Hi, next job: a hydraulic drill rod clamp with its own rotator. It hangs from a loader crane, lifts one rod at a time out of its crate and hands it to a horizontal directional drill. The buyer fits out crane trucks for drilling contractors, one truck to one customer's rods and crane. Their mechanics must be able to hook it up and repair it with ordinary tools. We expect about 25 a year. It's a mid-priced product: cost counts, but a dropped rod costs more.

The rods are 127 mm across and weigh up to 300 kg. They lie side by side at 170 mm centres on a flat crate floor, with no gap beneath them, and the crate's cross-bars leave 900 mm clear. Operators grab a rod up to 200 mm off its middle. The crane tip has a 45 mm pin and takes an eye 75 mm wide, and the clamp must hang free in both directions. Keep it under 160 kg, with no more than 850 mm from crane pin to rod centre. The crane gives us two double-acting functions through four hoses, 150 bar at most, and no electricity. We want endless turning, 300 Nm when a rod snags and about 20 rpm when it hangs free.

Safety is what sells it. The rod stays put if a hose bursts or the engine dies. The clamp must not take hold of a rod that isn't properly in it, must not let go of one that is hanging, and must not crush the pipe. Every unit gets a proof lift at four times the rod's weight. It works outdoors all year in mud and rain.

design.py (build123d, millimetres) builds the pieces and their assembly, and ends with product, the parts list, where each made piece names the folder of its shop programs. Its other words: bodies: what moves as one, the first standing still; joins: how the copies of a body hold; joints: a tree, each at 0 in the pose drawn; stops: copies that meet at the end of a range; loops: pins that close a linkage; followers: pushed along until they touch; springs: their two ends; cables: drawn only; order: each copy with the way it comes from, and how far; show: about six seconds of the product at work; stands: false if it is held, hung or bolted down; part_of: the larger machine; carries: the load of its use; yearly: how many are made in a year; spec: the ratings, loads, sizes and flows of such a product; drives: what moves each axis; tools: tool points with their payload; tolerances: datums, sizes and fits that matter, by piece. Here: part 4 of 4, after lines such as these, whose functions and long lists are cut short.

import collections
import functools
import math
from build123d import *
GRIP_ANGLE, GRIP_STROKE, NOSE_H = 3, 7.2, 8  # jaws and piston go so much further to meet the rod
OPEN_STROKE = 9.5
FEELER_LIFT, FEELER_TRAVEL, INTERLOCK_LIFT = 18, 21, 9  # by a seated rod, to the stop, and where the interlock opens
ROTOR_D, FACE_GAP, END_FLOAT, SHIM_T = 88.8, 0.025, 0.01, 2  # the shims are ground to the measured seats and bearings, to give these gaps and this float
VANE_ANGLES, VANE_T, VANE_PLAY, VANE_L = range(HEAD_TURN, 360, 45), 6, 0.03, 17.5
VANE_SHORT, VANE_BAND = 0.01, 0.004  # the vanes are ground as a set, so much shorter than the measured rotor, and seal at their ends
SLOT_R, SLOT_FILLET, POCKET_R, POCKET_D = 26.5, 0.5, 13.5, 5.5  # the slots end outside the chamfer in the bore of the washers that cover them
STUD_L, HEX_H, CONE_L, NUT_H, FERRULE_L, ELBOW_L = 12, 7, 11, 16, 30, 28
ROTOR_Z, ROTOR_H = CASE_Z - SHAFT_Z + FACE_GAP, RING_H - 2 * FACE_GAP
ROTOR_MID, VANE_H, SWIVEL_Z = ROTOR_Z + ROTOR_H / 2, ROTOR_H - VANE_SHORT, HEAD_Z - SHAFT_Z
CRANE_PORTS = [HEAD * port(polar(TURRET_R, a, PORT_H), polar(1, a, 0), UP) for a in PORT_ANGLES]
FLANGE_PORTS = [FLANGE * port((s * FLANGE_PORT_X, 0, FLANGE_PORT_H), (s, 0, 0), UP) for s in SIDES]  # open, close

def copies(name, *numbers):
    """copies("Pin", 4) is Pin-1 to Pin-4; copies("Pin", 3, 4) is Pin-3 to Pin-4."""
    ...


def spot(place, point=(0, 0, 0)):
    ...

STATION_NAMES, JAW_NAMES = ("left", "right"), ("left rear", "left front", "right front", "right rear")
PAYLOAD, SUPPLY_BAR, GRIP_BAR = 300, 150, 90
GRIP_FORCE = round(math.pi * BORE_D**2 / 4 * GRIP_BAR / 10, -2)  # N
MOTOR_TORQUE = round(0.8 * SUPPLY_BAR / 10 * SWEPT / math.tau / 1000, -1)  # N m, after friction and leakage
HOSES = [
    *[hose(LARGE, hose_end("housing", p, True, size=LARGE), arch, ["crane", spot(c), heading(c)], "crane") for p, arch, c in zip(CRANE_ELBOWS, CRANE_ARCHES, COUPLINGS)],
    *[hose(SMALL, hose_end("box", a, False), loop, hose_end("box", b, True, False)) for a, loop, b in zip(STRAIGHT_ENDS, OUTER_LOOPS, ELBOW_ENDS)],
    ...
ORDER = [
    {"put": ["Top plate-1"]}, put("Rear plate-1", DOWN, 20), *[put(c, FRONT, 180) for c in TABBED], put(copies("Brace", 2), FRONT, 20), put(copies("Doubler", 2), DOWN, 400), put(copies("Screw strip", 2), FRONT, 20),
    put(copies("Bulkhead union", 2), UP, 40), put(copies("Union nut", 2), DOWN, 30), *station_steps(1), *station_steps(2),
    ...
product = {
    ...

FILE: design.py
    "tolerances": {  # the vanes' length against the rotor's height
        "Vane": {"datums": [[-VANE_H / 2, -VANE_L / 2, 0]], "features": [{"at": [VANE_H / 2, -VANE_L / 2, 0], "place": VANE_BAND}]},
        "Rotor shaft": {"features": [{"at": [(SLOT_R + ROTOR_D / 2) / 2, 0, z], "place": VANE_BAND} for z in (ROTOR_Z, ROTOR_Z + ROTOR_H)]}},
    "cables": HOSES,
    "order": ORDER,
    "show": [
        {"move": {"left grip": -OPEN_STROKE, "right grip": -OPEN_STROKE}, "seconds": 1},
        {"move": {"feeler": FEELER_LIFT}, "seconds": 0.3},
        {"move": {"left grip": GRIP_STROKE, "right grip": GRIP_STROKE}, "seconds": 1},
        {"move": {"rotator": -85, "swing": 5, "crane pin": -4}, "seconds": 2},
        {"move": {"swing": 0, "crane pin": 0}, "seconds": 0.7},
        {"move": {"left grip": -OPEN_STROKE, "right grip": -OPEN_STROKE, "feeler": 0}, "seconds": 1}],
    "carries": [{"on": copies("Jaw", 4), "newtons": round(9.81 * PAYLOAD)}],
    "spec": {
        "grams": 139000,
        "loads": [{"in": c, "bar": SUPPLY_BAR} for c in (*copies("Barrel", 2), "Stator ring-1", "Valve block-1")] + [{"joint": "rotator", "newton_metres": MOTOR_TORQUE}],
        "work": [{"drive": f"{name} grip", "by": "fluid", "out": f"{name} front jaw", "travel": 11, "newtons": 285000, "rated": GRIP_FORCE} for name in STATION_NAMES],
        "flows": [{"of": "oil", "bar": SUPPLY_BAR, "in": spot(a, (0, 0, HEX_H)), "out": spot(b, (0, 0, HEX_H)), "bore": 3} for a, b in zip(CRANE_PORTS[1:3], FLANGE_PORTS[::-1])]},
}
